We build small automation equipment and sell it through dealers to workshops that load machines and assemble light parts.
They ask for a six-axis collaborative robot arm that works on a bench beside people; our control box for it already exists.

1. Carry 3 kg at a reach of 622 mm, from shoulder axis to wrist centre, with every axis capable of 180°/s.
2. Travel at least ±150° on each axis, and ±130° at the elbow.
3. Repeat a position within ±0.03 mm.
4. Weigh no more than 17 kg, so that one person can lift it onto the bench.
5. Last 10,000 running hours of pick-and-place at full payload.
6. Bolt to our bench plates: four M6 threads on a 110 mm circle. The foot may be 150 mm across, without its connector, and must return to the same position after removal.
7. Offer an ISO 9409-1-50-4-M6 tool face, and an M12 eight-pin A-coded socket giving 24 V at 1 A.
8. Run from our box's one cable, with a 16-pin M23 plug: CAN bus; 48 V at 9 A and, separately fused, at 3.5 A; 24 V at 1.8 A; and 24 V at 0.6 A (1.7 A for a moment), which the emergency stop cuts. That is 660 W in all.
9. Hold the loaded arm after a stop or power failure without relying on software. A trapped person must be freed with the motors dead.
10. Stop on touching a person, within ISO/TS 15066.
11. Let the operator guide the arm and store points from the tool end.
12. Seal to IP54. No gap at a turning joint may exceed 4 mm.
13. Let a dealer exchange a failed section with hand tools, without setting joint zeros again.
14. We need 1,000 a year. This is a middle-priced product, so cost matters, but not above accuracy. Our trade is machining and bench assembly. Tooling must pay back at this volume, and joints are put together by hand.

# The design

## What a level arm asks of each axis

The shoulder decides the size. At full reach the payload alone puts 3 × 9.81 × 0.622 = 18 N·m on it. I estimate 38 N·m more from the arm's own weight, so 56 N·m in all, or 58 with the load's centre 50 mm beyond an outward-facing tool face.

The elbow needs about 25 N·m by the same estimate, and wrist 1 about 8. Wrist 2 needs about 5. Wrist 3 needs 1.5 with the load 50 mm off its axis. The base carries no weight in torque, only acceleration.

## Upper arm beside the base, forearm back over it

Reach is 280 mm of upper arm, 240 mm of forearm and 102 mm of wrist. The upper arm stands 115 mm beside the base axis, and a bend at the elbow brings the forearm back over the base.

| Question | Chosen | Alternative | Why it loses |
|---|---|---|---|
| Elbow | Forearm returns beside the upper arm | Forearm further outboard | Its axis stands 230 mm from the base axis, which widens the sweep and tilts the shoulder bearing more |
| Joint sizes | Three large, three small | Six large | About 1.1 kg more at each wrist, at 0.55 m on average: 18 N·m more, so about 75 against the gear's 64 |
| Reducer | Strain wave, 100:1 | Planetary | 3 arcmin of play moves the wrist centre 0.5 mm at 622 mm |
| Wires | Through each axis | Loops outside | They snag beside people, and need room at every joint |

At 150° of elbow fold the wrist 1 axis is 240 × sin 30° = 120 mm from the upper arm's axis. The upper arm takes 44 mm of that and the capped end of the wrist 2 housing 48 mm, so 28 mm stays free if the wrist points away.

## Two joints, sized by gear, motor and brake

A motor at 3,000 rpm through 100:1 gives 180°/s.

| N·m at the joint | Base, shoulder, elbow | Wrists |
|---|---|---|
| Highest static need | 58 | about 8 |
| Motor, lasting | (0.97 − 0.04) × 100 × 0.75 = 70 | 0.2 × 100 × 0.6 = 12 |
| Gear, lasting / peak | 64 / 107 | 10 / 36 |
| Brake | 1.2 × 100 = 120 | 0.4 × 100 = 40 |
| Output screws, by friction | 16 × 2,500 × 0.15 × 0.029 = 174 | 8 × 2,500 × 0.15 × 0.022 = 66 |

The gear sets both ratings. One crossed roller bearing per joint takes the tilt: 52 × 82 × 16 in the large joints and 38 × 70 × 15 in the wrists. The base bearing sees the shoulder's torque as tilt, up to 107 N·m, and its supplier must confirm that.

The links are far from yielding. At 107 N·m the upper arm sees about 8 N/mm² at its screw holes, and the forearm 107,000 / 9,950 = 11 N/mm² in its 2.3 mm wall.

## From the seam to the cap

Each joint stacks output flange, bearing, gear, motor, brake, encoders and drive board along one axis. The large one is 88 mm across and 115 mm long, the small one 78 by 101.

- **Gear centring.** Both splines take their centre from the crossed roller bearing, through pilots with 0.01 mm of play.
- **Motor shaft.** The front bearing is clamped both ways and takes the gear's thrust. The rear one floats under a wave washer, so heat cannot load the pair.
- **Encoders.** One magnetic ring turns with the motor and one with the output. A single board between them reads both. A 19-bit step is 0.0007°, or 0.007 mm at 622 mm.
- **Heat.** The stator is bonded into the housing. In a large joint an aluminium bridge carries the transistors' heat to the rear plate.
- **Seals.** A lip seal with a steel core closes the 0.5 mm seam. Cap gaskets are squeezed from 1 to 0.8 mm, and the cap's metal seat sets that squeeze.

## Castings where the shape branches, turning where it is round

| Pieces | Material | Process |
|---|---|---|
| Foot, six housings, elbow bend | aluminium A356 | gravity die cast, machined, painted |
| Upper arm and forearm tubes | aluminium 6061-T6 | turned from thick tube, fine bored, painted |
| Caps, tool collar, tool flange | aluminium 6061-T6 | turned from bar; the flange also milled |
| Output flanges | nickel-plated C45; wrists hard-anodised 7075-T6 | turned, ground |
| Motor shafts | 42CrMo4 | turned, milled, ground |
| Rear plates, seal carriers, encoder hubs | aluminium 6061-T6 | turned; the rear plates and the motors' encoder hubs also milled |
| Cable brackets | stainless steel 304 | stamped |
| Heat bridges | aluminium 6063-T6 | extruded, sawn, drilled |
| Gaskets; band and light ring | silicone | die cut; pressed |

A housing is a barrel with a hollow neck at its side. Milling it from solid would turn most of the block into chips, while a gravity die suits this volume. A sand core forms the neck's hollow. Base and shoulder share one housing, and so do the last two wrists. Gears, motors, brakes, bearings, encoder rings, sockets and buttons are bought.

## Wires that twist instead of sliding

The wires run loose through a tube that turns with each output, 14 mm in bore at the large joints and 9 mm at the wrists. They are tied on both sides with the joint in mid-range. If only the 87 mm in a wrist's tube twists, 175° makes 2,000°/m, and the chosen fine-stranded wire bears 2,500. No axis turns without end, so no slip ring is needed.

The box's 9 A supply feeds the three large joints, and its 3.5 A supply feeds the wrists. The 24 V that the stop cuts is the only feed of brakes and gate drivers.

## Three units that come apart at the tubes

No screw shows at a turning seam, so each joint is closed from its cap's side: gear onto the link at its output, housing with motor over it, gear screws from the rear, then wires, board and cap.

The arm is built as three closed units: foot with base and shoulder; elbow with its bend; and the three wrists with the tool end. They part at the upper ends of the two tubes:

- **Upper arm:** twelve M4 countersunk screws under a silicone band, with a pin in a keyway to set the angle. Countersinks 0.1 mm out of place would by themselves move the wrist centre 0.1 / 42 × 342 = 0.8 mm; the pin's play leaves 0.03 / 38.5 × 342 = 0.3 mm. I estimate that the screws hold 125 N·m of bending, still to be tested.
- **Forearm:** five M5 countersunk screws, with a pin in a keyway to set the angle.

A wire plug lies inside each tube.

## Check against the brief

Rows 1, 2, 5, 9 and 10 rest on limits in software and on a battery unit that comes with each arm. Neither has a shape in the model that follows, and no arm is released without them.

| Need | Verdict |
|---|---|
| 1. Payload, reach, speed | Reach and speed met on each axis: 622 mm, 180°/s. The 3 kg is open: the shoulder's estimated 58 N·m is only 9% under the gear's 64, so the arm's weight must be worked out piece by piece. The large joints share 9 A and one at rated torque and speed takes 6.7, so the controller slows combined moves to stay within the 9. It does the same for the wrists, which share 3.5 A and take up to 1.6 each |
| 2. Travel | Met by each joint's own travel: ±175°, elbow ±150°; missed by the shoulder above a bench. The bench takes part of the shoulder's: at ±110° the elbow housing touches it (140 + 280 × cos 110° = 44 mm, its radius), so above a bench the shoulder stops at ±108°, with 9 mm left. For ±150° its axis must stand over 280 × cos 30° + 44 = 286 mm high, or the buyer be asked whether less will do. Software sets the limits |
| 3. Repeatability | To be tested |
| 4. Mass | Likely met: an estimated 15 kg against 17, which the piece-by-piece weights must confirm |
| 5. Life | To be tested. The gear lasts 10,000 h at 52 N·m and 2,000 rpm. Turning at the level arm's 56 it would last 10,000 × (52/56)³ = 8,000 h, a shortfall for work done always at full reach. Starting and stopping add torque, so there the controller holds the shoulder's mean torque to the gear's 64 N·m and its motor's mean speed to 900 rpm, for 10,000 × (52/64)³ × 2,000 / 900 = 11,900 h |
| 6. Bench | Bolts and size met: 110 mm circle, 128 mm foot against 150. The return stays open: it is by a dowel hole and a radial slot, for which the bench plates need two 5 mm pins, and the buyer must be asked to fit them |
| 7. Tool face and socket | Face met: four M6 on a 50 mm circle. The socket is wired for 24 V at 1.5 A, but its supply isn't shown to suffice. The socket shares the box's 1.8 A with the logic of seven boards, so a 1 A load leaves them 0.8 A, or 0.8 × 24 / 7 = 2.7 W each; what they draw must be worked out |
| 8. Control box | Met but for the brakes' lasting current: 13 of the 16 pins used, 660 W. Six brakes opening together draw (3 × 7 + 3 × 5) / 24 = 1.5 A, within the momentary 1.7 A. To stay open on 0.6 A they need a lower voltage from the drive boards: at half, they draw 1.5 / 4 = 0.4 A, and their supplier must confirm that they hold open |
| 9. Holding and freeing | Holding met: spring-applied brakes hold 120 N·m against 58, and 40 against 8 at the wrists. Freeing has two ways, and isn't met until the battery unit is built and tried. While the box has power, it can feed the brakes with the motors' supply off. For a power failure, a 24 V battery unit with a hold-to-run button and a joint selector on the CAN wires is kept charged at the bench. It takes the place of the box's plug at the foot and feeds brakes and logic with at most 0.6 + 1.8 = 2.4 A, so its 2 Ah last 50 minutes. A freed joint must be supported by hand, and its drive board also shorts the motor's windings to make it sink slowly; how slowly is to be tested |
| 10. Contact | Missed at full speed; to be tested at a capped one. Motor current and the two encoders sense it; there is no torque sensor. At 180°/s the wrist centre moves at 3.14 × 0.622 = 1.95 m/s, and the payload alone (2.8 kg reduced mass, 25 N/mm) would hit a chest with 1.95 × √(2.8 × 25,000) = 516 N, against 280 allowed. Beside people the controller therefore caps every point of the arm at 0.6 m/s, which lengthens the cycle. With half of the arm's 14 moving kilograms added to the load (8 kg reduced mass), a chest then takes 0.6 × √(8 × 25,000) = 268 N. Where a gap to the bench or between links closes below 100 mm, the arm can pin a hand (75 N/mm, 140 N allowed), so there the cap is 0.15 m/s, for 0.15 × √(10 × 75,000) = 130 N, and the cycle grows longer still. These sums leave out the motors' push until they stop, the pressure under edges, and a pinned arm (gaps below 120 mm) or head (below 300 mm); all need working out before release. If the test allows less, the caps are lowered |
| 11. Guiding | Two buttons on the tool flange serve it. The force that the hand needs is to be tested |
| 12. Sealing, gaps | IP54 to be tested; the gap is met, with a 0.5 mm seam against 4 |
| 13. Exchange | Met by unit, with zeros kept. The play of the pin can still move the wrist centre 0.3 mm at the elbow's spigot and 0.03 / 34 × 144 = 0.1 mm at the wrist's, so accuracy must be checked after an exchange at either. One failed wrist joint means exchanging all three, and single joints are repaired on the bench |
| 14. Cost | Not costed, and the tooling's payback isn't shown: die and piece prices must be obtained for 8,000 castings a year |

design.py (build123d, millimetres) builds the pieces and their assembly, and ends with product, the parts list, where each made piece names the folder of its shop programs. Its other words: bodies: what moves as one, the first standing still; joins: how the copies of a body hold; joints: a tree, each at 0 in the pose drawn; couples: gears, screws, belts and cables; order: each copy with the way it comes from, and how far; show: about six seconds of the product at work; stands: false if it is held, hung or bolted down; mounted: what a wall, door or bench holds; yearly: how many are made in a year; spec: the ratings, loads, sizes and flows of such a product; drives: what moves each axis; tools: tool points with their payload; unit: two parts of one bought reducer or screw; harnesses: wires and cables with their ends, holds and runs, cut to length. Part 1 of 3:

FILE: design.py
"""Six-axis collaborative arm: 3 kg payload, 622 mm reach, three large and three small strain wave joints."""
import math
from functools import cache

from build123d import *


# ---------------------------------------------------------------- axes and pose
SHOULDER_HEIGHT, UPPER_ARM, FOREARM, TOOL_REACH = 140, 280, 240, 100
BASE_TURN, SHOULDER_LEAN, ELBOW_BEND, WRIST_TILT, WRIST_TURN = 8, 1, 50, -10, 90
JOINT_TRAVEL, ELBOW_TRAVEL, JOINT_SPEED, GEAR_RATIO, PAYLOAD_KG = 175, 150, 180, 100, 3

# ---------------------------------------------------------------- threads and fits
PITCH = {2.5: 0.45, 3: 0.5, 4: 0.7, 5: 0.8, 6: 1}
CLEARANCE = {2.5: 2.9, 3: 3.4, 4: 4.5, 5: 5.5, 6: 6.6}
HEAD_D, HEX_KEY = {2.5: 4.5, 3: 5.5, 4: 7}, {2.5: 2, 3: 2.5, 4: 3}  # ISO 4762
SUNK_HEAD_D, SUNK_KEY = {2.5: 5.6, 4: 9, 5: 11.2}, {2.5: 1.5, 4: 2.5, 5: 3}  # ISO 10642
SLIP, BOND, FLAT_PLAY = 0.03, 0.04, 0.1  # across: a pilot's play, an adhesive's gap, the play on driving flats
CLOSE = 0.01  # play of the H6/h5 pilots that centre a gear; both splines and the housing take their centre from the crossed roller bearing
BEARING_GRIP, TUBE_GRIP, RUBBER_GRIP = 0.01, 0.03, 0.2  # interference on the diameter: a k5 journal, the cable tube, a rubber seal
LEAD_IN = 0.4
DOWEL_D, DOWEL_LENGTH, DOWEL_DEPTH, DOWEL_POCKET = 3, 8, 5.5, 3  # every dowel is shut in at both ends
CAP_THREAD, PLATE_THREAD, PILLAR_THREAD, COLLAR_THREAD, FLOOR_THREAD = 7, 8, 6, 7, 5.5  # depths of blind threads

# ---------------------------------------------------------------- what all six joints share
WALL, SEAM_GAP, NECK_STEP, NECK_BLEND = 3, 0.5, 0.2, 3
NECK_WALL, NECK_FLOOR, NECK_ROOM_DROP = 4, 8, 15
CAST_STOCK, CAST_FILLET, GROOVE_FILLET, SLEEVE_INSET = 1, 2, 1.6, 0.4
MARK_D, MARK_DEPTH, MARK_SETBACK = 2.5, 1, 2.5  # zero marks beside each turning seam
CAP_HEIGHT, CAP_EDGE, CAP_SCREW_SEAT_D, CAP_SCREW_SEAT = 4.5, 2.5, 4.8, 2.7
CAP_SKIN, CAP_SPIGOT, CAP_SPIGOT_WALL, CAP_PLAY = 2, 1.5, 1.5, 0.2
GASKET, GASKET_SEAT, GASKET_LAND, GASKET_INSET = 1, 0.8, 1.2, 0.2  # a cover bottoms on the land round the seat, which sets the squeeze
BOSS_R, BOSS_BLEND, CORNER_ANGLE = 3.2, 6.5, 45  # cap screws and board pillars stand on the diagonals
FLANGE_RIM, FLANGE_HUB, PILOT_LENGTH, PILOT_DEPTH, PILOT_WALL = 3, 5, 3, 4, 2
FLEX_BOSS, FLEX_WALL, FLANGE_NOSE = 3, 0.4, 7.5
# The seal of a turning seam is moulded on a steel ring. Its lip is 1 and its rim 0.8 tight on the diameter, where the moulding strays by 0.5 at most.
SEAM_LIP, SEAM_LIP_Z, SEAM_LIP_EDGE, SEAM_LIP_REACH, SEAM_LIP_GRIP, SEAM_RIM_GRIP = 0.8, 1, 0.3, 2.5, 0.5, 0.4
SEAM_INSERT, SEAM_INSERT_WIDTH, SEAM_INSERT_COVER = 1.5, 4, 1
SEAM_GROOVE_Z, SEAM_GROOVE, SEAM_GROOVE_DEPTH = 1.3, 2, 0.4  # the rim lies in this groove of the housing, shut in by the bearing
SPLINE_PILOT, SPLINE_REBATE, SPLINE_PLAY = 1.5, 1, 0.2  # a lip centres the circular spline on the bearing's outer ring; the housing passes it freely
O_RING, O_GROOVE, O_GROOVE_DEPTH = 1, 1.3, 0.75  # on both faces of the circular spline
GEAR_DOWEL_ANGLE, GEAR_DOWEL_DEPTH = 180, 4.5
SEAL_WIDTH, SEAL_WEB, SEAL_LEAD_IN = 4, 1, 0.6
# The front motor bearing locates the shaft both ways: the gear nut clamps its inner ring, and the seal carrier its outer ring against a shoulder of the housing.
# Four screws at 0.25 N m give 1.6 kN, against 170 N of thrust from a large wave generator at peak torque. The rear bearing floats under its wave washer.
# Sealant on the carrier's pilot keeps the gear's grease from the motor
CARRIER_FLANGE, CARRIER_WALL, CARRIER_NIP, CARRIER_PLAY, BALL_SHOULDER, BALL_PROUD = 2.2, 1.5, 0.15, 1, 1.5, 0.5
CARRIER_SCREWS, CARRIER_SCREW_LENGTH, CARRIER_SCREW_OFFSET, CARRIER_EDGE, CARRIER_HEAD_DROP = 4, 6, 5, 4, 0.1
PLATE_WEB, PLATE_EAR, EAR_WIDTH, WASHER_GAP = 4.5, 3, 6.4, 0.6
WASHER = 0.8
LEAD_ANGLE, LEAD_SLOT = 166, 5  # where the motor and brake leads come up
SHAFT_COLLAR, BRAKE_LENGTH, BRAKE_DISC, BRAKE_PLATE, BRAKE_SCREW_SEAT = 2, 12, 2, 1.5, 4
BOARD_BORE, BOARD, BOARD_HOLE, BOARD_NOTCH_R, PILLAR_R, PILLAR_STUD = 19, 1.6, 2.7, 4.5, 28.5, 5
PEG_D, PEG_SETBACK, PIN_PITCH = 1.7, 3.2, 2.5  # Nano-Fit headers; each is listed by mouth, direction and pins
SINK_WIDTH, SINK_FOOT, SINK_RISER, SINK_ARM, SINK_GAP = 13, 10, 2, 3, 0.4  # heat bridge under a large drive's transistors
STAGE_R, TRANSISTOR, PAD, PAD_LENGTH = 27, 1, 1, 14
PAD_FREE = 1.5  # the soft thermal pad is squeezed by a third between the heat bridge and the transistors
RING_D, RING_BORE, RING, RING_GAP, POLE_PAIRS, POLE_WIDTH = 34, 20, 1.5, 1.4, 32, 1.5  # magnetic encoder rings
HUB_PILOT, OUTPUT_HUB = 1.2, 3
MOTOR_HUB, MOTOR_HUB_D, MOTOR_HUB_FLANGE, MOTOR_HUB_WALL, MOTOR_HUB_SEAT, HUB_NOTCH = 11, 37, 1.5, 2.5, 5.5, 4  # it unscrews to free the brake
GUIDE_WIDTH, GUIDE_SECTION, GUIDE_RELIEF = 4, 3, 0.3  # bearings 6703 and 6701, in which the cable tube runs beside the encoders
SHAFT_TIP, SHAFT_TIP_STEP, SHAFT_THREAD, RUN_OUT = 1.3, 0.6, 4, 1.2  # each end of a motor shaft has a plain tip, then a thread
NUT, NUT_LIP, NUT_WALL, NUT_FLAT, NUT_FLAT_HEIGHT, CAM_HUB = 5.5, 1, 6.5, 1.5, 3, 1  # the cap nut that clamps the wave generator
HUB_PITCH, HUB_THREAD, SPANNER_R, SPANNER_HOLE, SPANNER_DEPTH = 0.5, 3.3, 12.5, 2.5, 1.8  # the output hub unscrews to free the board
HUB_RELIEF, HUB_PLAY = 1.6, 0.08  # its plain bore centres it and clears the thread's run-out
NUT_THREAD, MOTOR_HUB_THREAD = NUT - NUT_LIP - 2 * HUB_PITCH, MOTOR_HUB - MOTOR_HUB_SEAT - SHAFT_TIP - 2 * HUB_PITCH
V_RING, V_RING_SECTION, V_RING_STRETCH = 4.5, 2.7, 0.6
GUARD_WALL, GUARD_LIP, GUARD_LENGTH = 0.5, 1, 4
STRIP, STRIP_BEND, STRIP_WIDTH, TIE_WAIST, TIE_NOTCH = 1, 1, 6, 3.5, 3  # cable brackets
BRACKET_RISER, POST_HEIGHT, BRIDGE_HEIGHT, BRIDGE_REACH, TIE_SETBACK = 4.8, 14, 9, 17, 3.5
TRIM_WALL, TRIM_DEPTH = 0.6, 8  # rubber edging over a bridge's tongue, on which the bundle is tied
MOUNT_LENGTH, MOUNT_WIDTH, MOUNT_HEIGHT, MOUNT_SLOT, MOUNT_SETBACK = 20, 8, 3.5, 1.2, 78  # a tie mount on the wall of each link tube


class JointSize:
    """One size of joint. z runs along its axis from the output seam to the cap, and the neck points along +x."""

    def __init__(self, **sizes):
        self.__dict__.update(sizes)
        self.r = self.d / 2
        self.neck_r = self.r - NECK_STEP
        self.room_r = self.r - WALL
        self.rim_z = self.length - CAP_HEIGHT
        self.cross_top = FLANGE_RIM + self.cross_width
        self.gear_top = FLANGE_HUB + self.cup_length
        self.seal_z = self.gear_top + 1
        self.front_z = self.seal_z + SEAL_WIDTH + SEAL_WEB
        self.carrier_floor = self.seal_z + CARRIER_FLANGE + CARRIER_NIP
        self.carrier_pilot_d = self.ball_d + 2 * CARRIER_WALL
        self.carrier_screw_r = self.ball_d / 2 + CARRIER_SCREW_OFFSET
        self.carrier_d = 2 * (self.carrier_screw_r + CARRIER_EDGE)
        self.hub_top = self.front_z + self.ball_width + BALL_SHOULDER
        self.stack_z = self.front_z + self.ball_width + SHAFT_COLLAR
        self.groove_z = self.stack_z - self.end_turns - 1
        self.rear_z = self.stack_z + self.stack + 1
        self.plate_z = self.stack_z + self.stack + self.end_turns + 0.5
        self.brake_z = self.plate_z + PLATE_WEB
        self.sleeve_top = self.brake_z - PLATE_EAR
        self.brake_top = self.brake_z + BRAKE_LENGTH
        self.board_z = (self.brake_top if self.brake_d > 2 * PILLAR_R else self.sleeve_top) + self.pillar
        self.board_top = self.board_z + BOARD
        self.motor_ring_z = self.board_z - RING_GAP - RING
        self.output_hub_z = self.board_top + RING_GAP + RING
        self.cam_z = self.gear_top - self.spline_width - CAM_HUB
        self.nut_z = self.cam_z - NUT
        self.shaft_z = self.nut_z + NUT_LIP + LEAD_IN
        self.shaft_top = self.motor_ring_z - MOTOR_HUB_SEAT
        self.guide_z = self.motor_ring_z - GUIDE_RELIEF - GUIDE_WIDTH
        self.tube_top = self.output_hub_z + OUTPUT_HUB
        self.nose_d = self.shaft_d - 1
        self.tip_d = self.nose_d - 2 * SHAFT_TIP_STEP
        self.guide_d = self.tube_d + 2 * GUIDE_SECTION
        self.seam_groove_d = self.gear_d + 2 * SEAM_GROOVE_DEPTH
        self.spline_pilot_d = self.gear_d - 2 * SPLINE_REBATE
        self.o_ring_bore = self.race_d + 2
        self.tube_seat_d = self.tube_d - 1
        self.shaft_bore = self.tube_d + 1
        self.output_angle = 180 / self.output_screws


LARGE = JointSize(
    name="Large", d=88, length=115, neck_z=60, neck=55,
    neck_room_x=21, pilot_d=46, flange_d=64, output_r=29, output_screws=16, spigot=18, spigot_wall=8,
    gear_d=82, cross_bore=52, cross_width=16, race_d=65, gear_r=37.5, gear_angles=(15, 30, 60), gear_screw=60, gear_screw_sink=0,
    cup_d=50, cup_length=29, spline_width=7.5, flex_bore=20, flex_r=15, flex_thread=4, flex_screws=12,  # size 20 gear
    stator_d=68, stator_bore=42, winding_d=63, stack=17, end_turns=5, rotor_bore=28,
    shaft_d=25, flats=22.5, ball_d=37, ball_ring_d=28.8, ball_width=7, ball_shoulder_d=33, seal_bore=28, seal_d=35,  # bearing 6805
    plate_screw_r=37.5, brake_d=64, brake_screw_r=28.5, pillar=6, tube_d=17, tube_bore=14,
    board="Drive board", board_d=78, board_notch_at=37.5,
    sockets={"J1": ((24, -3), 270, 8), "J2": ((1.2, -24), 0, 8), "J6": ((-29, -7.5), 270, 4), "J7": ((2.5, -33.7), 0, 4)})
SMALL = JointSize(
    name="Small", d=78, length=101, neck_z=53, neck=49,
    neck_room_x=18, pilot_d=32, flange_d=52, output_r=22, output_screws=8, spigot=24, spigot_wall=8,
    gear_d=70, cross_bore=38, cross_width=15, race_d=53, gear_r=32, gear_angles=(22.5, 67.5), gear_screw=25, gear_screw_sink=20.5,
    cup_d=36, cup_length=23.5, spline_width=6, flex_bore=14, flex_r=10.5, flex_thread=3, flex_screws=10,  # size 14 gear
    stator_d=50, stator_bore=30, winding_d=46, stack=10, end_turns=4, rotor_bore=19,
    shaft_d=17, flats=15, ball_d=26, ball_ring_d=19.9, ball_width=5, ball_shoulder_d=23.5, seal_bore=20, seal_d=26,  # bearing 6803
    plate_screw_r=29, brake_d=44, brake_screw_r=19, pillar=22, tube_d=12, tube_bore=9,
    board="Wrist drive board", board_d=64, board_notch_at=32,
    sockets={"J1": ((23.3, -3), 270, 8), "J2": ((3, -23.3), 0, 8), "J3": ((-1.2, 22.3), 180, 6)})
SLEEVE_WALL, SLEEVE_CORNER, GEAR_SCREW_SEAT_D = 3, 3, 6  # cored pockets round the gear screws lighten the wrists
SLEEVE_POCKETS = ((7, 38), (61, 83), (97, 128), (142, 173))  # their angles on each side of the neck

# ---------------------------------------------------------------- foot
FOOT_HEIGHT = SHOULDER_HEIGHT - LARGE.neck_z
FOOT_CONE_D, FOOT_CONE_TOP, POCKET_D = 118, 68, 16
FOOT_D, FOOT_RIM, FOOT_BOLT_R, FOOT_DOWEL_D, FOOT_DOWEL_R, FOOT_DOWEL_DEPTH = 128, 14, 55, 5, 56, 7
FOOT_SLOT_ANGLE, FOOT_SLOT = 165, 7  # the second bench dowel has a radial slot, off the diameter: the foot seats one way only
FOOT_ROOM = [(47, 0), (45, 41), (38, 68), (37.5, FOOT_HEIGHT - NECK_FLOOR)]  # radius and height
BULGE_D, DRAFT = 30, 1.5
FLOOR_D, FLOOR, FLOOR_RECESS, FLOOR_SCREW_R, FLOOR_PLAY = 100, 2, 5, 45.5, 0.4
FLOOR_Z = FLOOR_RECESS - FLOOR
INLET_Z, INLET_FACE, INLET_BOSS, INLET_THREAD, INLET_PITCH = 31, 60, 28, 20, 1.5  # a box spanner of 32 clears the rim

# ---------------------------------------------------------------- upper arm, elbow and forearm
ELBOW_NECK, BAND, BAND_PROUD = 52, 20, 0.2
UPPER_TUBE = UPPER_ARM - LARGE.neck - ELBOW_NECK
UPPER_BORE, BAND_SEAT_D, TUBE_FLANGE, SPIGOT_PLAY = 77, 85, 6, 0.1
# The elbow's spigot is an H7/g6 fit in the upper arm, and a dowel clocks it in a keyway of the tube. Countersunk screws under the band, class 10.9 and each tightened to 4.3 kN, clamp the tube's wall onto it.
BAND_SCREWS, BAND_SCREW_SETBACK, BAND_SCREW_LENGTH, BAND_HEAD_DROP, BAND_STRETCH = 12, 10, 10, 0.3, 0.5
BEND_RADIUS, BEND_TOP, FOREARM_D = 46, 60, 77.6
FOREARM_TUBE = FOREARM - BEND_TOP - SMALL.neck
BEND_WALL, BEND_FLOOR, BEND_SPIGOT_D, FOREARM_BORE, FOREARM_SCREW_R, FOREARM_SCREWS = 4, 10, 50, 68, 30, 8
# The wrist's spigot has six places round it: a dowel that clocks it in a keyway of the tube, and five countersunk screws that clamp the tube's wall onto it.
# Each is tightened to 7 kN (155 N/mm2 under the head, 80 in the casting's thread), of which 2 close the H7/g6 fit. At a friction of 0.15 they hold 110 N m
# of bending and 125 of twist, and beyond that their cones bear without play; the elbow at its peak torque puts 55 N m on this seam.
LOCK_PLACES, LOCK_SCREWS, LOCK_THREAD, LOCK_LENGTH, LOCK_SETBACK, LOCK_HEAD_DROP = 6, 5, 5, 12, 9, 0.4  # the heads are flush and painted like the tube
KEY_SETBACK, KEY_PROUD, KEYWAY_LENGTH = 5, 1.2, 7  # for the dowels of both spigots
UPPER_WALL, FOREARM_WALL, RELIEF_START = 3, 2.3, 14  # the tubes are bored out between their ends

# ---------------------------------------------------------------- tool end; z runs from the last seam to the tool face
TOOL_FACE = TOOL_REACH - SMALL.neck_z
COLLAR, LIGHT_RING, TOOL_BOSS, TOOL_EDGE = 11, 2, 6, 1
TOOL_D, TOOL_RECESS_D, TOOL_RECESS, TOOL_BOLT_R, TOOL_THREAD_DEPTH, TOOL_DOWEL_D = 63, 31.5, 6, 25, 9, 6  # ISO 9409-1-50-4-M6
TOOL_SCREWS, TOOL_SCREW_R, TOOL_SCREW_SEAT_D, TOOL_SCREW_Z = 8, 34, 6, 35
BUTTON_ANGLES, BUTTON_Z, BUTTON_SEAT_D, BUTTON_THREAD, BUTTON_PITCH, PANEL_R = (90, 180), 26, 12, 10, 0.75, 37
SOCKET_ANGLE, SOCKET_Z, SOCKET_SEAT_D, SOCKET_THREAD, SOCKET_PITCH = 270, 24, 19, 16, 1.5
COLLAR_FLOOR, COLLAR_BORE, TOOL_ROOM_D, TOOL_ROOM_TOP, TOOL_SPIGOT = 7, 62, 58, 33, 1.5
LIGHT_RING_FREE, LIGHT_RING_SWELL = 2.5, 0.5  # the translucent ring is squeezed by a fifth, and seals the tool end
LIGHT_RING_BORE, LIGHT_WINDOW, TOOL_BOARD_D, TOOL_BOARD_BORE, TOOL_PILLAR_R, TOOL_PILLAR = 74, 6, 56, 12, 24.5, 3
TOOL_BUS_SOCKET, TOOL_IO_SOCKET, BUTTON_SOCKETS = ((18, -0.5), 270, 6), (-2, 12.5), ((-13, -1), (3, -20))  # on the tool board

ABOVE, BELOW = (Align.CENTER, Align.CENTER, Align.MIN), (Align.CENTER, Align.CENTER, Align.MAX)


# ================================================================ features
def polar(r, angle, z=0):
    return (r * math.cos(math.radians(angle)), r * math.sin(math.radians(angle)), z)


def pattern(r, count, start=0, z=0):
    """Points evenly spaced on a bolt circle."""
    return [polar(r, start + 360 / count * k, z) for k in range(count)]


def radial(r, angle, z):
    """A place on a cylinder, looking outward."""
    return Location(Plane(polar(r, angle, z), x_dir=(0, 0, -1), z_dir=polar(1, angle)))


def underside(z=0):
    return Pos(0, 0, z) * Rot(180, 0, 0)


def broken(corners):
    """An outline's points; a corner with a third number is chamfered by that much."""
    points = []
    for k, (u, v, *chamfer_size) in enumerate(corners):
        if not chamfer_size:
            points.append((u, v))
            continue
        for other in (corners[k - 1], corners[(k + 1) % len(corners)]):
            share = chamfer_size[0] / math.dist((u, v), other[:2])
            points.append((u + (other[0] - u) * share, v + (other[1] - v) * share))
    return points


def half_section(corners):
    """The sketch of a turned shape, from (radius, z) corners."""
    with BuildSketch(Plane.XZ) as sketch:
        Polygon(*broken(corners), align=None)
    return sketch.sketch


def ring_section(bore, outside, z0, z1):
    return half_section([(bore / 2, z0), (outside / 2, z0), (outside / 2, z1), (bore / 2, z1)])


def drill(d, depth):
    Cylinder(d / 2, depth, align=BELOW, mode=Mode.SUBTRACT)


def tap_drill_depth(thread, depth):
    return depth + 2 * PITCH[thread]


def tap(thread, depth):
    drill(thread, depth)
    drill(thread - PITCH[thread], tap_drill_depth(thread, depth))


def seat(d, depth):
    """A fitted bore with its lead-in."""
    drill(d, depth)
    Cone(d / 2, d / 2 + LEAD_IN, LEAD_IN, align=BELOW, mode=Mode.SUBTRACT)


def countersink_d(thread, drop):
    return SUNK_HEAD_D[thread] + 2 * drop


def sunk_hole(thread, drop, depth):
    """A clearance hole whose countersink takes the head to drop below the face."""
    drill(CLEARANCE[thread], depth)
    r = countersink_d(thread, drop) / 2 + LEAD_IN
    with Locations((0, 0, LEAD_IN)):
        Cone(0, r, r, align=BELOW, mode=Mode.SUBTRACT)


def zero_marks(*places):
    with Locations(*places):
        Cylinder(MARK_D / 2, 2 * MARK_DEPTH, mode=Mode.SUBTRACT)


def double_d(d, flats, z):
    with BuildSketch(Plane.XY.offset(z)) as sketch:
        Circle(d / 2)
        Rectangle(flats, 2 * d, mode=Mode.INTERSECT)
    return sketch.sketch


def hexagon(across_flats, z):
    with BuildSketch(Plane.XY.offset(z)) as sketch:
        RegularPolygon(across_flats / 2, 6, major_radius=False)
    return sketch.sketch


def output_holes(s, z=0):
    return pattern(s.output_r, s.output_screws, s.output_angle, z)


def gear_angles(s):
    return [quarter + angle for quarter in range(0, 360, 90) for angle in s.gear_angles]


def gear_holes(s, z=0):
    return [polar(s.gear_r, angle, z) for angle in gear_angles(s)]


def gear_dowel(s, z=0):
    return polar(s.gear_r, GEAR_DOWEL_ANGLE, z)


def keeper_holes(s, z=0):
    return pattern(s.gear_r, 2, 90, z)


def flex_holes(s, z=0):
    return pattern(s.flex_r, s.flex_screws, 0, z)


def carrier_holes(s, z=0):
    return pattern(s.carrier_screw_r, CARRIER_SCREWS, 0, z)


def plate_holes(s, z=0):
    return pattern(s.plate_screw_r, 4, 0, z)


def brake_holes(s, z=0):
    return pattern(s.brake_screw_r, 3, 0, z)


def corners(r, z=0):
    return pattern(r, 4, CORNER_ANGLE, z)


def output_face(s, place):
    """The face of a link that takes a joint's output flange: pilot bore, ring of threads, dowel hole."""
    with Locations(place):
        seat(s.pilot_d, PILOT_DEPTH)
        with Locations(*output_holes(s)):
            tap(3, NECK_FLOOR + 1)
        with Locations((s.output_r, 0)):
            drill(DOWEL_D, DOWEL_DEPTH)


# ================================================================ joint housings
def neck_place(s, reach=None):
    return radial(reach or s.neck, 0, s.neck_z)


@cache
def housing_skin(s, reach, stock=0):
    """Barrel and neck, blended where they meet."""
    with BuildPart() as skin:
        with Locations((0, 0, SEAM_GAP - stock)):
            Cylinder(s.r, s.rim_z - SEAM_GAP + 2 * stock, rotation=(0, 0, 180), align=ABOVE)
        with Locations(neck_place(s, reach + stock)):
            Cylinder(s.neck_r, reach + stock, rotation=(0, 0, 90), align=BELOW)
        fillet(skin.edges().filter_by(GeomType.BSPLINE), NECK_BLEND)
    return skin.part


@cache
def neck_room(s, mouth_d, reach):
    """The cored hollow between the motor sleeve and the neck's floor, with its mouth."""
    with BuildPart() as room:
        with BuildSketch(Plane(neck_place(s, s.neck_room_x))) as outline:
            Circle(s.r - NECK_WALL)
            with Locations((NECK_ROOM_DROP, 0)):
                Rectangle(s.d, s.d, align=(Align.MIN, Align.CENTER), mode=Mode.SUBTRACT)
            fillet(outline.vertices().group_by(Axis.X)[-1], NECK_WALL)
        extrude(amount=s.neck - NECK_FLOOR - s.neck_room_x)
        fillet(room.faces().sort_by(Axis.X)[-1].edges(), CAST_FILLET)
        with Locations(neck_place(s, s.neck - NECK_FLOOR - NECK_WALL)):
            Cylinder(mouth_d / 2, reach - s.neck + NECK_FLOOR + NECK_WALL, align=ABOVE)
        Cylinder(s.room_r - SLEEVE_INSET, s.sleeve_top + CAST_STOCK, rotation=(0, 0, 180), align=ABOVE, mode=Mode.SUBTRACT)
    return room.part


def room_outline(s, stock=0):
    """The room under the cap, with four bosses for the cap screws."""
    with BuildSketch() as outline:
        Circle(s.room_r - stock)
        with Locations(*corners(s.room_r)):
            Circle(BOSS_R + stock, mode=Mode.SUBTRACT)
        fillet([v for v in outline.vertices() if abs(v.Y) > 1], BOSS_BLEND - stock)
    return outline.sketch


def winding_groove(s):
    """Bore and outside of the cast groove that takes the front end turns."""
    return s.stator_bore + 2, s.winding_d + 2


def groove_section(s):
    with BuildSketch(Plane.XZ) as section:
        bore, outside = winding_groove(s)
        with Locations((bore / 2, s.groove_z)):
            Rectangle((outside - bore) / 2, s.stack_z + CAST_STOCK - s.groove_z, align=Align.MIN)
        fillet(section.vertices().group_by(Axis.Y)[0], GROOVE_FILLET)
    return section.sketch


def carrier_thread(s):
    """The seal carrier's threads run through into the winding groove; thread locker seals them."""
    return s.groove_z + GROOVE_FILLET - s.carrier_floor


def sleeve_pockets(s):
    """A cored pocket round each gear screw, the first open to the neck; the ribs between them carry the threads, and the stator's heat to the wall."""
    with BuildPart() as pockets:
        with BuildSketch(Plane.XY.offset(s.sleeve_top - s.gear_screw_sink + CAST_STOCK)) as outline:
            for k, (start, end) in enumerate(SLEEVE_POCKETS):
                with BuildLine():
                    inner, outer = CenterArc((0, 0), s.stator_d / 2 + SLEEVE_WALL, start, end - start), CenterArc((0, 0), s.room_r - SLEEVE_INSET if k else s.r, start, end - start)
                    Line(inner @ 0, outer @ 0)
                    Line(inner @ 1, outer @ 1)
                make_face()
            fillet(outline.vertices(), SLEEVE_CORNER)
        extrude(amount=s.gear_screw_sink)
        fillet(pockets.edges().group_by(Axis.Z)[0], GROOVE_FILLET)
        mirror(about=Plane.XZ)
    return pockets.part


def mouth(s):
    return s.pilot_d - 2 * PILOT_WALL


def barrel_mark(s):
    return radial(s.r, 180, SEAM_GAP + MARK_SETBACK)


def housing(s, reach, spigot_d=0):
    """A housing with its barrel machined; the neck ends in a plain face, or in a spigot for a tube."""
    with BuildPart() as part:
        add(housing_skin(s, reach))
        chamfer(part.edges().filter_by(GeomType.CIRCLE), LEAD_IN)
        if spigot_d:
            r = (spigot_d - SLIP) / 2
            with Locations(neck_place(s, reach)):
                Cylinder(r, s.spigot, align=ABOVE)
            chamfer(part.faces().sort_by(Axis.X)[-1].edges(), LEAD_IN)
            with Locations(neck_place(s, reach + s.spigot)):
                drill(spigot_d - 2 * s.spigot_wall, s.spigot - NECK_WALL)
        add(neck_room(s, mouth(s), reach + s.spigot), mode=Mode.SUBTRACT)
        extrude(Pos(0, 0, s.sleeve_top) * room_outline(s), s.length, mode=Mode.SUBTRACT)
        with Locations(underside(SEAM_GAP)):  # from the front: gear seat, the seam seal's groove, the seal carrier's recess and pilot, and the front bearing's seat
            seat(s.gear_d, s.gear_top - SEAM_GAP)
            drill(s.carrier_d + CARRIER_PLAY, s.carrier_floor - SEAM_GAP)
            drill(s.ball_shoulder_d, s.hub_top)
        revolve(ring_section(0, s.seam_groove_d, SEAM_GROOVE_Z, SEAM_GROOVE_Z + SEAM_GROOVE), mode=Mode.SUBTRACT)
        with Locations(underside(s.carrier_floor)):
            seat(s.carrier_pilot_d, s.front_z + BALL_PROUD - s.carrier_floor)
            with Locations(*carrier_holes(s)):
                drill(2.5, carrier_thread(s))
        with Locations(underside(s.front_z + BALL_PROUD)):
            seat(s.ball_d, s.ball_width - BALL_PROUD)
        with Locations(Pos(gear_dowel(s)) * underside(s.gear_top)):
            drill(DOWEL_D, GEAR_DOWEL_DEPTH)
        with Locations((0, 0, s.rim_z)):  # from the rear: gasket and stator
            drill(s.d - 2 * GASKET_LAND, GASKET_SEAT)
        with Locations((0, 0, s.sleeve_top)):
            seat(s.stator_d, s.sleeve_top - s.stack_z)
            drill(winding_groove(s)[1], s.sleeve_top - s.hub_top)
        revolve(groove_section(s), mode=Mode.SUBTRACT)
        with Locations(*gear_holes(s, s.sleeve_top)):
            drill(CLEARANCE[3], s.sleeve_top - s.gear_top)
        with Locations(*plate_holes(s, s.sleeve_top)):
            tap(3, PLATE_THREAD)
        if s is SMALL:
            add(sleeve_pockets(s), mode=Mode.SUBTRACT)
            with Locations(*gear_holes(s, s.sleeve_top)):
                drill(GEAR_SCREW_SEAT_D, s.gear_screw_sink)
            with Locations(*corners(PILLAR_R, s.sleeve_top)):
                tap(2.5, PILLAR_THREAD)
        with Locations(*corners(s.room_r, s.rim_z)):
            tap(2.5, CAP_THREAD)
        zero_marks(barrel_mark(s))
    return part.part


def neck_marks(s):
    # The shoulder's housing is the same piece as the base's, so it has these marks under the upper arm too
    return [neck_place(s) * radial(s.neck_r, angle, -MARK_SETBACK) for angle in (90, 270)]


def carrier_housing(s):
    """A housing whose neck is bolted to the next joint or link."""
    with BuildPart() as part:
        add(housing(s, s.neck))
        output_face(s, neck_place(s))
        zero_marks(*neck_marks(s))
    return part.part


def make_shoulder_housing():
    return carrier_housing(LARGE)


def make_wrist_housing():
    return carrier_housing(SMALL)


def band_screws(r, z):
    return [radial(r, 360 / BAND_SCREWS * (k + 0.5), z) for k in range(BAND_SCREWS)]


def lock_screws(r, z):
    return [radial(r, 360 / LOCK_PLACES * k, z) for k in range(LOCK_SCREWS)]


def band_threads():
    return [neck_place(LARGE, ELBOW_NECK) * place for place in band_screws(UPPER_BORE / 2, BAND_SCREW_SETBACK)]


FOREARM_END = neck_place(SMALL) * Rot(0, 180, 0)  # the tube's end, in the wrist's housing
KEY_ANGLE = -360 / LOCK_PLACES
KEY_PLACE = FOREARM_END * radial(FOREARM_BORE / 2, KEY_ANGLE, -KEY_SETBACK)
ELBOW_KEY_ANGLE = 180  # the same from the tube and from the neck, and midway between two band screws
ELBOW_KEY = neck_place(LARGE, ELBOW_NECK) * radial(UPPER_BORE / 2, ELBOW_KEY_ANGLE, KEY_SETBACK)
FOREARM_MARK = FOREARM_END * radial(SMALL.neck_r, 0, MARK_SETBACK)


def lock_threads():
    return [FOREARM_END * place for place in lock_screws(FOREARM_BORE / 2, -LOCK_SETBACK)]


def make_elbow_housing():
    with BuildPart() as part:
        add(housing(LARGE, ELBOW_NECK, UPPER_BORE))
        with Locations(*band_threads()):
            drill(4, LARGE.spigot_wall + 1)
        with Locations(ELBOW_KEY):
            drill(DOWEL_D, DOWEL_LENGTH - KEY_PROUD)
    return part.part


def make_forearm_housing():
    with BuildPart() as part:
        add(housing(SMALL, SMALL.neck, FOREARM_BORE))
        with Locations(*lock_threads()):
            drill(LOCK_THREAD, SMALL.spigot_wall + 1)
        with Locations(KEY_PLACE):
            drill(DOWEL_D, DOWEL_LENGTH - KEY_PROUD)
        zero_marks(FOREARM_MARK)
    return part.part


# ================================================================ foot and links
def drafted(d, height):
    return d + 2 * height * math.tan(math.radians(DRAFT))


def foot_skin(stock=0):
    with BuildPart() as part:
        revolve(half_section([(0, -stock), (drafted(FOOT_D, stock) / 2, -stock), (drafted(FOOT_D, -FOOT_RIM) / 2, FOOT_RIM, 1), (FOOT_CONE_D / 2, FOOT_RIM),
                              (drafted(LARGE.d, FOOT_HEIGHT - FOOT_CONE_TOP) / 2 - NECK_STEP, FOOT_CONE_TOP),
                              (drafted(LARGE.d, -stock) / 2 - NECK_STEP, FOOT_HEIGHT + stock), (0, FOOT_HEIGHT + stock)]))
        fillet(part.edges().filter_by(GeomType.CIRCLE).filter_by(lambda edge: math.isclose(edge.radius, FOOT_CONE_D / 2)), CAST_FILLET)
        with BuildSketch(Plane.XZ):  # boss of the base socket
            with Locations((0, INLET_Z)):
                Circle(INLET_BOSS / 2)
            flank = polar(INLET_BOSS / 2, DRAFT)
            root = drafted(INLET_BOSS, INLET_Z - FOOT_RIM) / 2
            Polygon((-root, FOOT_RIM), (root, FOOT_RIM), (flank[0], INLET_Z + flank[1]), (-flank[0], INLET_Z + flank[1]), align=None)
        extrude(amount=-INLET_FACE - 2 * stock)
        with BuildPart(mode=Mode.SUBTRACT) as pockets:
            with Locations(*corners(FOOT_BOLT_R, FOOT_RIM)):
                Cone(POCKET_D / 2, drafted(POCKET_D, FOOT_HEIGHT) / 2, FOOT_HEIGHT, align=ABOVE)
            fillet(pockets.edges().group_by(Axis.Z)[0], CAST_FILLET)
    return part.part


def foot_room(stock=0):
    """The hollow of the foot; its wall bulges inward behind the four bolt pockets."""
    with BuildPart() as room:
        revolve(half_section([(0, -stock), (FOOT_ROOM[0][0], -stock), *FOOT_ROOM[1:], (0, FOOT_ROOM[-1][1])]))
        with Locations(*corners(FOOT_BOLT_R, -CAST_STOCK)):
            Cone(BULGE_D / 2, drafted(BULGE_D, FOOT_HEIGHT) / 2, FOOT_HEIGHT, align=ABOVE, mode=Mode.SUBTRACT)
        fillet(room.faces().sort_by(Axis.Z)[-1].edges(), CAST_FILLET)
    return room.part


EARTH_HOLE, FOOT_BRIDGE_HOLE = polar(LARGE.output_r, 180), polar(LARGE.output_r, 270)
FOOT_MARK = radial(LARGE.neck_r, 90, FOOT_HEIGHT - MARK_SETBACK)  # over the socket; the base is mastered at 90 degrees


def foot_slot():
    with BuildSketch() as slot:
        with Locations(polar(FOOT_DOWEL_R, FOOT_SLOT_ANGLE)):
            SlotOverall(FOOT_SLOT, FOOT_DOWEL_D, rotation=FOOT_SLOT_ANGLE)
    return slot.sketch


def make_foot():
    with BuildPart() as part:
        add(foot_skin())
        add(foot_room(), mode=Mode.SUBTRACT)
        output_face(LARGE, Pos(0, 0, FOOT_HEIGHT))
        with Locations((0, 0, FOOT_HEIGHT)):
            drill(mouth(LARGE), NECK_FLOOR)
            with Locations(EARTH_HOLE):
                drill(3, NECK_FLOOR)
            with Locations(FOOT_BRIDGE_HOLE):
                drill(2.5, NECK_FLOOR)
        with Locations(underside()):
            drill(FLOOR_D, FLOOR_RECESS)
            drill(FLOOR_D - 2 * GASKET_LAND, FLOOR_RECESS + GASKET_SEAT)
            with Locations(*corners(FOOT_BOLT_R)):
                drill(CLEARANCE[6], FOOT_RIM)
            with Locations((FOOT_DOWEL_R, 0)):
                drill(FOOT_DOWEL_D, FOOT_DOWEL_DEPTH)
            with Locations(*corners(FLOOR_SCREW_R, -FLOOR_RECESS - GASKET_SEAT)):
                tap(2.5, FLOOR_THREAD)
        extrude(foot_slot(), FOOT_DOWEL_DEPTH, mode=Mode.SUBTRACT)
        zero_marks(FOOT_MARK)
        with Locations(radial(INLET_FACE, 90, INLET_Z)):
            drill(INLET_THREAD, INLET_THREAD)
    return part.part


def make_floor_plate():
    with BuildPart() as part:
        with BuildSketch():
            Circle((FLOOR_D - FLOOR_PLAY) / 2)
            with Locations(*corners(FLOOR_SCREW_R)):
                Circle(CLEARANCE[2.5] / 2, mode=Mode.SUBTRACT)
        extrude(amount=FLOOR)
    return part.part


def upper_arm_outline():
    """Outside and bore of a turned piece, both listed with z rising."""
    pilot, band_z = (LARGE.pilot_d - SLIP) / 2, UPPER_TUBE - BAND
    outside = [(pilot, -PILOT_LENGTH, LEAD_IN), (pilot, 0), (LARGE.neck_r, 0, LEAD_IN), (LARGE.neck_r, band_z, LEAD_IN), (BAND_SEAT_D / 2, band_z), (BAND_SEAT_D / 2, UPPER_TUBE, LEAD_IN)]
    bore = [(mouth(LARGE) / 2, -PILOT_LENGTH, LEAD_IN), (mouth(LARGE) / 2, TUBE_FLANGE, LEAD_IN), (UPPER_BORE / 2, TUBE_FLANGE), (UPPER_BORE / 2, UPPER_TUBE, LEAD_IN)]
    return outside, bore


def turned(outline):
    outside, bore = outline
    return half_section(outside + bore[::-1])


def relief(d, wall, top):
    """The stretch of a link tube that is bored out: its diameter, and where it begins and ends."""
    return d - 2 * wall, RELIEF_START, top - NECK_WALL


UPPER_RELIEF = relief(2 * LARGE.neck_r, UPPER_WALL, UPPER_TUBE - BAND)
FOREARM_RELIEF = relief(FOREARM_D, FOREARM_WALL, FOREARM_TUBE - SMALL.spigot)


def make_upper_arm_tube():
    with BuildPart() as part:
        revolve(turned(upper_arm_outline()))
        revolve(ring_section(0, *UPPER_RELIEF), mode=Mode.SUBTRACT)
        with Locations(*output_holes(LARGE, TUBE_FLANGE)):
            drill(CLEARANCE[3], TUBE_FLANGE)
        with Locations(Pos(LARGE.output_r, 0) * underside()):
            drill(DOWEL_D, DOWEL_POCKET)
        with Locations(*band_screws(BAND_SEAT_D / 2, UPPER_TUBE - BAND_SCREW_SETBACK)):
            sunk_hole(4, BAND_HEAD_DROP, LARGE.spigot_wall)
        extrude(keyway(UPPER_BORE, ELBOW_KEY_ANGLE, UPPER_TUBE), -KEYWAY_LENGTH, mode=Mode.SUBTRACT)
    return part.part


def make_band():
    with BuildPart() as part:
        revolve(ring_section(BAND_SEAT_D - BAND_STRETCH, LARGE.d + 2 * BAND_PROUD, 0, BAND))
    return part.part


def bend_body(wall, start, top):
    """The elbow's quarter turn, narrowing from the large joint to the forearm; with a wall, the room inside."""
    stations = 8
    with BuildPart() as body:
        for k in range(stations + 1):
            turn, share = math.pi / 2 * k / stations, (1 - math.cos(math.pi * k / stations)) / 2
            centre = (BEND_RADIUS * (math.sin(turn) - 1), 0, BEND_RADIUS * (1 - math.cos(turn)))
            with BuildSketch(Plane(centre, x_dir=(0, 1, 0), z_dir=(math.cos(turn), 0, math.sin(turn)))):
                Circle(LARGE.neck_r + (FOREARM_D / 2 - LARGE.neck_r) * share - wall)
        loft()
        joint_end, arm_end = body.faces().filter_by(GeomType.PLANE).sort_by(Axis.Z)
        extrude(joint_end, start - BEND_RADIUS, dir=(-1, 0, 0))
        extrude(arm_end, top - BEND_RADIUS, dir=(0, 0, 1))
    return body.part


def bend_room():
    with BuildPart() as room:
        add(bend_body(BEND_WALL, LARGE.neck - NECK_FLOOR, BEND_TOP - BEND_FLOOR))
        fillet(room.faces().filter_by(GeomType.PLANE).edges(), CAST_FILLET)
    return room.part


BEND_FACE = radial(LARGE.neck, 180, 0)
BEND_MARK = BEND_FACE * radial(LARGE.neck_r, 180, -MARK_SETBACK)


def forearm_holes(z=0):
    return pattern(FOREARM_SCREW_R, FOREARM_SCREWS, 180 / FOREARM_SCREWS, z)


def make_elbow_bend():
    with BuildPart() as part:
        add(bend_body(0, LARGE.neck, BEND_TOP))
        chamfer(part.faces().filter_by(GeomType.PLANE).edges(), LEAD_IN)
        r = (BEND_SPIGOT_D - SPIGOT_PLAY) / 2
        revolve(half_section([(0, BEND_TOP), (r, BEND_TOP), (r, BEND_TOP + PILOT_LENGTH, LEAD_IN), (0, BEND_TOP + PILOT_LENGTH)]))
        add(bend_room(), mode=Mode.SUBTRACT)
        with Locations(BEND_FACE):
            drill(mouth(LARGE), NECK_FLOOR)
        output_face(LARGE, BEND_FACE)
        zero_marks(BEND_MARK)
        with Locations((0, 0, BEND_TOP + PILOT_LENGTH)):
            drill(mouth(LARGE), BEND_FLOOR + PILOT_LENGTH)
        with Locations(*forearm_holes(BEND_TOP)):
            drill(4, BEND_FLOOR)
        with Locations((FOREARM_SCREW_R, 0, BEND_TOP)):
            drill(DOWEL_D, DOWEL_DEPTH)
    return part.part


def forearm_outline():
    outside = [(FOREARM_D / 2, 0, LEAD_IN), (FOREARM_D / 2, FOREARM_TUBE, LEAD_IN)]
    bore = [(BEND_SPIGOT_D / 2, 0, LEAD_IN), (BEND_SPIGOT_D / 2, TUBE_FLANGE, LEAD_IN), (FOREARM_BORE / 2, TUBE_FLANGE), (FOREARM_BORE / 2, FOREARM_TUBE, LEAD_IN)]
    return outside, bore


def keyway(bore, angle, top):
    with BuildSketch(Plane.XY.offset(top)) as slot:
        with Locations(polar(bore / 2, angle)):
            SlotCenterToCenter(2 * KEY_PROUD, DOWEL_D + SLIP, rotation=angle)
    return slot.sketch


def make_forearm_tube():
    with BuildPart() as part:
        revolve(turned(forearm_outline()))
        revolve(ring_section(0, *FOREARM_RELIEF), mode=Mode.SUBTRACT)
        with Locations(*forearm_holes(TUBE_FLANGE)):
            drill(CLEARANCE[4], TUBE_FLANGE)
        with Locations(Pos(FOREARM_SCREW_R, 0) * underside()):
            drill(DOWEL_D, DOWEL_POCKET)
        with Locations(*lock_screws(FOREARM_D / 2, FOREARM_TUBE - LOCK_SETBACK)):
            sunk_hole(LOCK_THREAD, LOCK_HEAD_DROP, SMALL.spigot_wall)
        extrude(keyway(FOREARM_BORE, KEY_ANGLE, FOREARM_TUBE), -KEYWAY_LENGTH, mode=Mode.SUBTRACT)
    return part.part


# ================================================================ tool end
def tool_screw_holes(z=0):
    return pattern(TOOL_SCREW_R, TOOL_SCREWS, 180 / TOOL_SCREWS, z)


def collar_outline():
    outside = [(SMALL.r, 0, LEAD_IN), (SMALL.r, COLLAR, LEAD_IN)]
    bore = [(SMALL.pilot_d / 2, 0, LEAD_IN), (SMALL.pilot_d / 2, COLLAR_FLOOR, LEAD_IN), (COLLAR_BORE / 2, COLLAR_FLOOR), (COLLAR_BORE / 2, COLLAR, LEAD_IN)]
    return outside, bore


COLLAR_MARK = radial(SMALL.r, 270, MARK_SETBACK)  # beside the socket; the last wrist is mastered at 90 degrees


def make_tool_collar():
    with BuildPart() as part:
        revolve(turned(collar_outline()))
        zero_marks(COLLAR_MARK)
        with Locations(*output_holes(SMALL, COLLAR_FLOOR)):
            drill(3, COLLAR_FLOOR)
        with Locations(Pos(SMALL.output_r, 0) * underside()):
            drill(DOWEL_D, DOWEL_DEPTH)
        with Locations(*corners(TOOL_PILLAR_R, COLLAR_FLOOR)):
            drill(2.5, COLLAR_FLOOR)
        with Locations(*tool_screw_holes(COLLAR)):
            tap(3, COLLAR_THREAD)
        with Locations(polar(TOOL_SCREW_R, CORNER_ANGLE, COLLAR)):
            drill(DOWEL_D, DOWEL_DEPTH)
    return part.part


def tool_flange_outline():
    spigot, boss, shoulder = (COLLAR_BORE - SLIP) / 2, (TOOL_D - SLIP) / 2, TOOL_FACE - TOOL_BOSS
    ring_seat = LIGHT_RING_BORE / 2 - 0.1
    outside = [(spigot, COLLAR - TOOL_SPIGOT, LEAD_IN), (spigot, COLLAR), (ring_seat, COLLAR, LEAD_IN), (ring_seat, COLLAR + LIGHT_RING), (SMALL.r, COLLAR + LIGHT_RING, LEAD_IN),
               (SMALL.r, shoulder, TOOL_EDGE), (boss, shoulder), (boss, TOOL_FACE, TOOL_EDGE)]
    bore = [(TOOL_ROOM_D / 2, COLLAR - TOOL_SPIGOT, LEAD_IN), (TOOL_ROOM_D / 2, TOOL_ROOM_TOP), (0, TOOL_ROOM_TOP),
            (0, TOOL_FACE - TOOL_RECESS), (TOOL_RECESS_D / 2, TOOL_FACE - TOOL_RECESS), (TOOL_RECESS_D / 2, TOOL_FACE, LEAD_IN)]
    return outside, bore


BUTTON_PLACES = [radial(PANEL_R, angle, BUTTON_Z) for angle in BUTTON_ANGLES]
SOCKET_PLACE = radial(PANEL_R, SOCKET_ANGLE, SOCKET_Z)
PORT_WALL = PANEL_R - TOOL_ROOM_D / 2 + 2


def make_tool_flange():
    with BuildPart() as part:
        revolve(turned(tool_flange_outline()))
        with Locations(*corners(TOOL_BOLT_R, TOOL_FACE)):
            tap(6, TOOL_THREAD_DEPTH)
        with Locations((TOOL_BOLT_R, 0, TOOL_FACE)):
            drill(TOOL_DOWEL_D, TOOL_RECESS)
        with Locations(*tool_screw_holes(TOOL_FACE)):
            drill(TOOL_SCREW_SEAT_D, TOOL_FACE - TOOL_SCREW_Z)
            drill(CLEARANCE[3], TOOL_FACE)
        with Locations(Pos(polar(TOOL_SCREW_R, CORNER_ANGLE)) * underside(COLLAR)):
            drill(DOWEL_D, DOWEL_POCKET)
        with Locations((0, 0, COLLAR + LIGHT_RING)):  # windows from the status lamps to the light ring
            Box(SMALL.d, LIGHT_WINDOW, COLLAR, align=BELOW, mode=Mode.SUBTRACT)
            Box(LIGHT_WINDOW, SMALL.d, COLLAR, align=BELOW, mode=Mode.SUBTRACT)
        with Locations(*BUTTON_PLACES):
            Cylinder(BUTTON_SEAT_D / 2, WALL, align=ABOVE, mode=Mode.SUBTRACT)
            drill(BUTTON_THREAD, PORT_WALL)
        with Locations(SOCKET_PLACE):
            Cylinder(SOCKET_SEAT_D / 2, WALL, align=ABOVE, mode=Mode.SUBTRACT)
            drill(SOCKET_THREAD, PORT_WALL)
    return part.part


def make_light_ring():
    with BuildPart() as part:
        revolve(ring_section(LIGHT_RING_BORE, SMALL.d - LIGHT_RING_SWELL, 0, LIGHT_RING_FREE))
    return part.part


# ================================================================ made pieces of a joint
def cap_outline(s):
    spigot, base = s.room_r - BOSS_R - CAP_PLAY / 2, s.rim_z
    outside = [(spigot, s.rim_z - CAP_SPIGOT, LEAD_IN), (spigot, base), (s.r, base), (s.r, s.length)]
    bore = [(spigot - CAP_SPIGOT_WALL, s.rim_z - CAP_SPIGOT), (spigot - CAP_SPIGOT_WALL, s.length - CAP_SKIN), (0, s.length - CAP_SKIN), (0, s.length)]
    return outside, bore


def cap(s):
    with BuildPart() as part:
        revolve(turned(cap_outline(s)))
        fillet(part.faces().sort_by(Axis.Z)[-1].outer_wire().edges(), CAP_EDGE)
        with Locations(*corners(s.room_r, s.length)):
            drill(CAP_SCREW_SEAT_D, CAP_SCREW_SEAT)
            drill(CLEARANCE[2.5], CAP_HEIGHT)
    return part.part


def gasket_sizes(d, screw_r):
    """Outside and bore of the gasket under a cover of diameter d."""
    return d - 2 * (GASKET_LAND + GASKET_INSET), 2 * (screw_r - BOSS_R + GASKET_INSET)


def gasket(d, screw_r):
    """It is notched for the screws, and seals on the bosses inside them."""
    outside, bore = gasket_sizes(d, screw_r)
    with BuildPart() as part:
        with BuildSketch():
            Circle(outside / 2)
            Circle(bore / 2, mode=Mode.SUBTRACT)
            for edge, screw in zip(corners(d / 2), corners(screw_r)):
                SlotCenterPoint(edge[:2], screw[:2], BOARD_HOLE, mode=Mode.SUBTRACT)
        extrude(amount=GASKET)
    return part.part


def flange_outline(s):
    pilot, hub, nose = (s.pilot_d - SLIP) / 2, (s.cross_bore - CLOSE) / 2, (s.flex_bore - CLOSE) / 2
    outside = [(pilot, -PILOT_LENGTH, LEAD_IN), (pilot, 0), (s.flange_d / 2, 0, LEAD_IN), (s.flange_d / 2, FLANGE_RIM, SEAL_LEAD_IN), (hub, FLANGE_RIM),
               (hub, FLANGE_HUB, LEAD_IN), (nose, FLANGE_HUB), (nose, FLANGE_NOSE, LEAD_IN)]
    bore = [(mouth(s) / 2, -PILOT_LENGTH, LEAD_IN), (mouth(s) / 2, 0), (s.tube_seat_d / 2, 0), (s.tube_seat_d / 2, FLANGE_NOSE, LEAD_IN / 2)]
    return outside, bore


def output_flange(s):
    with BuildPart() as part:
        revolve(turned(flange_outline(s)))
        with Locations(*output_holes(s, FLANGE_RIM)):
            drill(CLEARANCE[3], FLANGE_RIM)
        with Locations((s.output_r, 0, FLANGE_RIM)):
            drill(DOWEL_D, FLANGE_RIM)
        with Locations(*flex_holes(s, FLANGE_HUB)):
            drill(s.flex_thread, FLANGE_HUB)
    return part.part


def tube_outline(s):
    """Pressed into the output flange below, and ground for the bearing above; the output hub screws onto its top."""
    r, flange_seat, hub_seat, hub_z = (s.tube_d - CLOSE) / 2, (s.tube_seat_d + TUBE_GRIP) / 2, s.tube_seat_d / 2, s.output_hub_z - HUB_PILOT
    outside = [(flange_seat, 0, LEAD_IN), (flange_seat, FLANGE_NOSE), (r, FLANGE_NOSE), (r, hub_z, LEAD_IN / 2), (hub_seat, hub_z), (hub_seat, s.tube_top, LEAD_IN)]
    return outside, [(s.tube_bore / 2, 0), (s.tube_bore / 2, s.tube_top)]


def plain_turned(outline):
    with BuildPart() as part:
        revolve(turned(outline))
    return part.part


def seam_insert_sizes(s):
    """Bore and outside of the steel ring in a seam's seal."""
    bore = s.flange_d + 2 * (SEAM_LIP_REACH + SEAM_INSERT_COVER)
    return bore, bore + 2 * SEAM_INSERT_WIDTH


def seam_insert(s):
    return plain_ring(*seam_insert_sizes(s), 0, SEAM_INSERT)

def seam_ring_faces(s):
    """Outer and inner face of a seam's seal, from the lip to the rim. Its steel ring lies against the bearing; its lip leans outward and runs on the output flange."""
    lip, knee, root = (s.flange_d / 2 + offset for offset in (-SEAM_LIP_GRIP, SEAM_LIP, SEAM_LIP_REACH))
    body, rim = (s.gear_d - SPLINE_PLAY) / 2, s.seam_groove_d / 2 + SEAM_RIM_GRIP
    (bore, outside), back, floor = seam_insert_sizes(s), FLANGE_RIM - LEAD_IN, FLANGE_RIM - SEAM_INSERT
    return ([(lip, SEAM_LIP_Z), (lip + SEAM_LIP, SEAM_LIP_Z), (knee + SEAM_LIP_EDGE, back - SEAM_LIP), (root, back - SEAM_LIP), (root + LEAD_IN, SEAM_GAP),
             (body, SEAM_GAP), (body, SEAM_GROOVE_Z), (rim, SEAM_GROOVE_Z)],
            [(lip, SEAM_LIP_Z + SEAM_LIP_EDGE), (knee, back), (bore / 2, back), (bore / 2, floor), (outside / 2, floor), (outside / 2, FLANGE_RIM), (rim, FLANGE_RIM, SEAL_LEAD_IN)])


def carrier_outline(s):
    """The shaft seal stops on its web, and the web's back bears on the front bearing's outer ring."""
    pilot, flange_top, web_z = (s.carrier_pilot_d - SLIP) / 2, s.seal_z + CARRIER_FLANGE, s.seal_z + SEAL_WIDTH
    outside = [(s.carrier_d / 2, s.seal_z, LEAD_IN), (s.carrier_d / 2, flange_top), (pilot, flange_top), (pilot, s.front_z, LEAD_IN)]
    bore = [(s.seal_d / 2, s.seal_z, LEAD_IN), (s.seal_d / 2, web_z), (s.ball_shoulder_d / 2, web_z), (s.ball_shoulder_d / 2, s.front_z)]
    return outside, bore


def seal_carrier(s):
    with BuildPart() as part:
        revolve(turned(carrier_outline(s)))
        with Locations(underside(s.seal_z)), Locations(*carrier_holes(s)):
            sunk_hole(2.5, CARRIER_HEAD_DROP, CARRIER_FLANGE)
    return part.part


def shaft_outline(s):
    tip, nose, journal, rotor_seat = (s.tip_d - CLOSE) / 2, (s.nose_d - CLOSE) / 2, (s.shaft_d + BEARING_GRIP) / 2, (s.rotor_bore - BOND) / 2
    collar, collar_z, journal_z, journal_top = s.rotor_bore / 2 + 1, s.stack_z - SHAFT_COLLAR / 2, s.front_z + LEAD_IN / 2, s.rear_z + s.ball_width + LEAD_IN
    outside = [(tip, s.shaft_z), (tip, s.shaft_z + RUN_OUT - LEAD_IN), (nose, s.shaft_z + RUN_OUT - LEAD_IN, LEAD_IN), (nose, journal_z), (journal, journal_z, LEAD_IN / 2),
               (journal, s.stack_z - SHAFT_COLLAR), (rotor_seat, s.stack_z - SHAFT_COLLAR), (rotor_seat, collar_z), (collar, collar_z), (collar, s.stack_z),
               (rotor_seat, s.stack_z), (rotor_seat, s.rear_z, LEAD_IN), (journal, s.rear_z), (journal, journal_top, LEAD_IN / 2), (nose, journal_top),
               (nose, s.shaft_top - SHAFT_TIP - RUN_OUT, LEAD_IN), (tip, s.shaft_top - SHAFT_TIP - RUN_OUT), (tip, s.shaft_top, LEAD_IN / 2)]
    return outside, [(s.shaft_bore / 2, s.shaft_z), (s.shaft_bore / 2, s.shaft_top)]


def shaft_threads(s):
    """Where the threads for the gear nut and the motor hub begin and end."""
    front, rear = shaft_outline(s)[0][2][1], shaft_outline(s)[0][-3][1]
    return (front, front + SHAFT_THREAD), (rear, rear - SHAFT_THREAD)


def nut_outline(s):
    """A cap nut; its closed end is the face on which the V-ring runs."""
    r = s.tube_d / 2 + NUT_WALL
    bore = [(s.shaft_bore / 2, 0), (s.shaft_bore / 2, NUT_LIP), ((s.nose_d - HUB_PITCH) / 2, NUT_LIP), ((s.nose_d - HUB_PITCH) / 2, NUT - NUT_THREAD),
            (s.nose_d / 2, NUT - NUT_THREAD), (s.nose_d / 2, NUT)]
    return [(r, 0, LEAD_IN), (r, NUT, LEAD_IN)], bore


def gear_nut(s):
    with BuildPart() as part:
        revolve(turned(nut_outline(s)))
        with Locations(*pattern(s.tube_d / 2 + NUT_WALL, 2)):
            Box(2 * NUT_FLAT, s.d, NUT_FLAT_HEIGHT, align=ABOVE, mode=Mode.SUBTRACT)
    return part.part


def motor_shaft(s):
    """Two flats at each end drive the wave generator and the brake disc."""
    with BuildPart() as part:
        revolve(turned(shaft_outline(s)))
        for z, align in ((s.gear_top - 1, BELOW), (s.brake_z, ABOVE)):
            with Locations(*pattern((s.flats - FLAT_PLAY + s.shaft_d) / 2, 2, 0, z)):
                Box(s.shaft_d, s.shaft_d, s.length, align=align, mode=Mode.SUBTRACT)
    return part.part


def plate_rim(s):
    """The rear plate seen along the axis: a disc with four ears."""
    with BuildSketch() as outline:
        Circle(s.stator_d / 2 + LEAD_IN)
        for turn in (0, 90):
            SlotCenterToCenter(2 * s.plate_screw_r, EAR_WIDTH, rotation=turn)
        fillet([v for v in outline.vertices() if math.hypot(v.X, v.Y) < s.stator_d / 2 + 2 * LEAD_IN], BOSS_R)
    return outline.sketch


def lead_r(s):
    return s.winding_d / 2 - 1.8


def plate_outline(s, rim_r):
    pilot, hub, opening, seat_top = (s.stator_d - SLIP) / 2, (s.stator_bore + 1) / 2, s.ball_shoulder_d / 2 - 1, s.rear_z + s.ball_width + WASHER_GAP
    outside = [(hub, s.rear_z, LEAD_IN), (hub, s.plate_z), (pilot, s.plate_z, LEAD_IN), (pilot, s.sleeve_top), (rim_r, s.sleeve_top), (rim_r, s.brake_z)]
    bore = [(s.ball_d / 2, s.rear_z, LEAD_IN), (s.ball_d / 2, seat_top), (opening, seat_top), (opening, s.brake_z)]
    return outside, bore
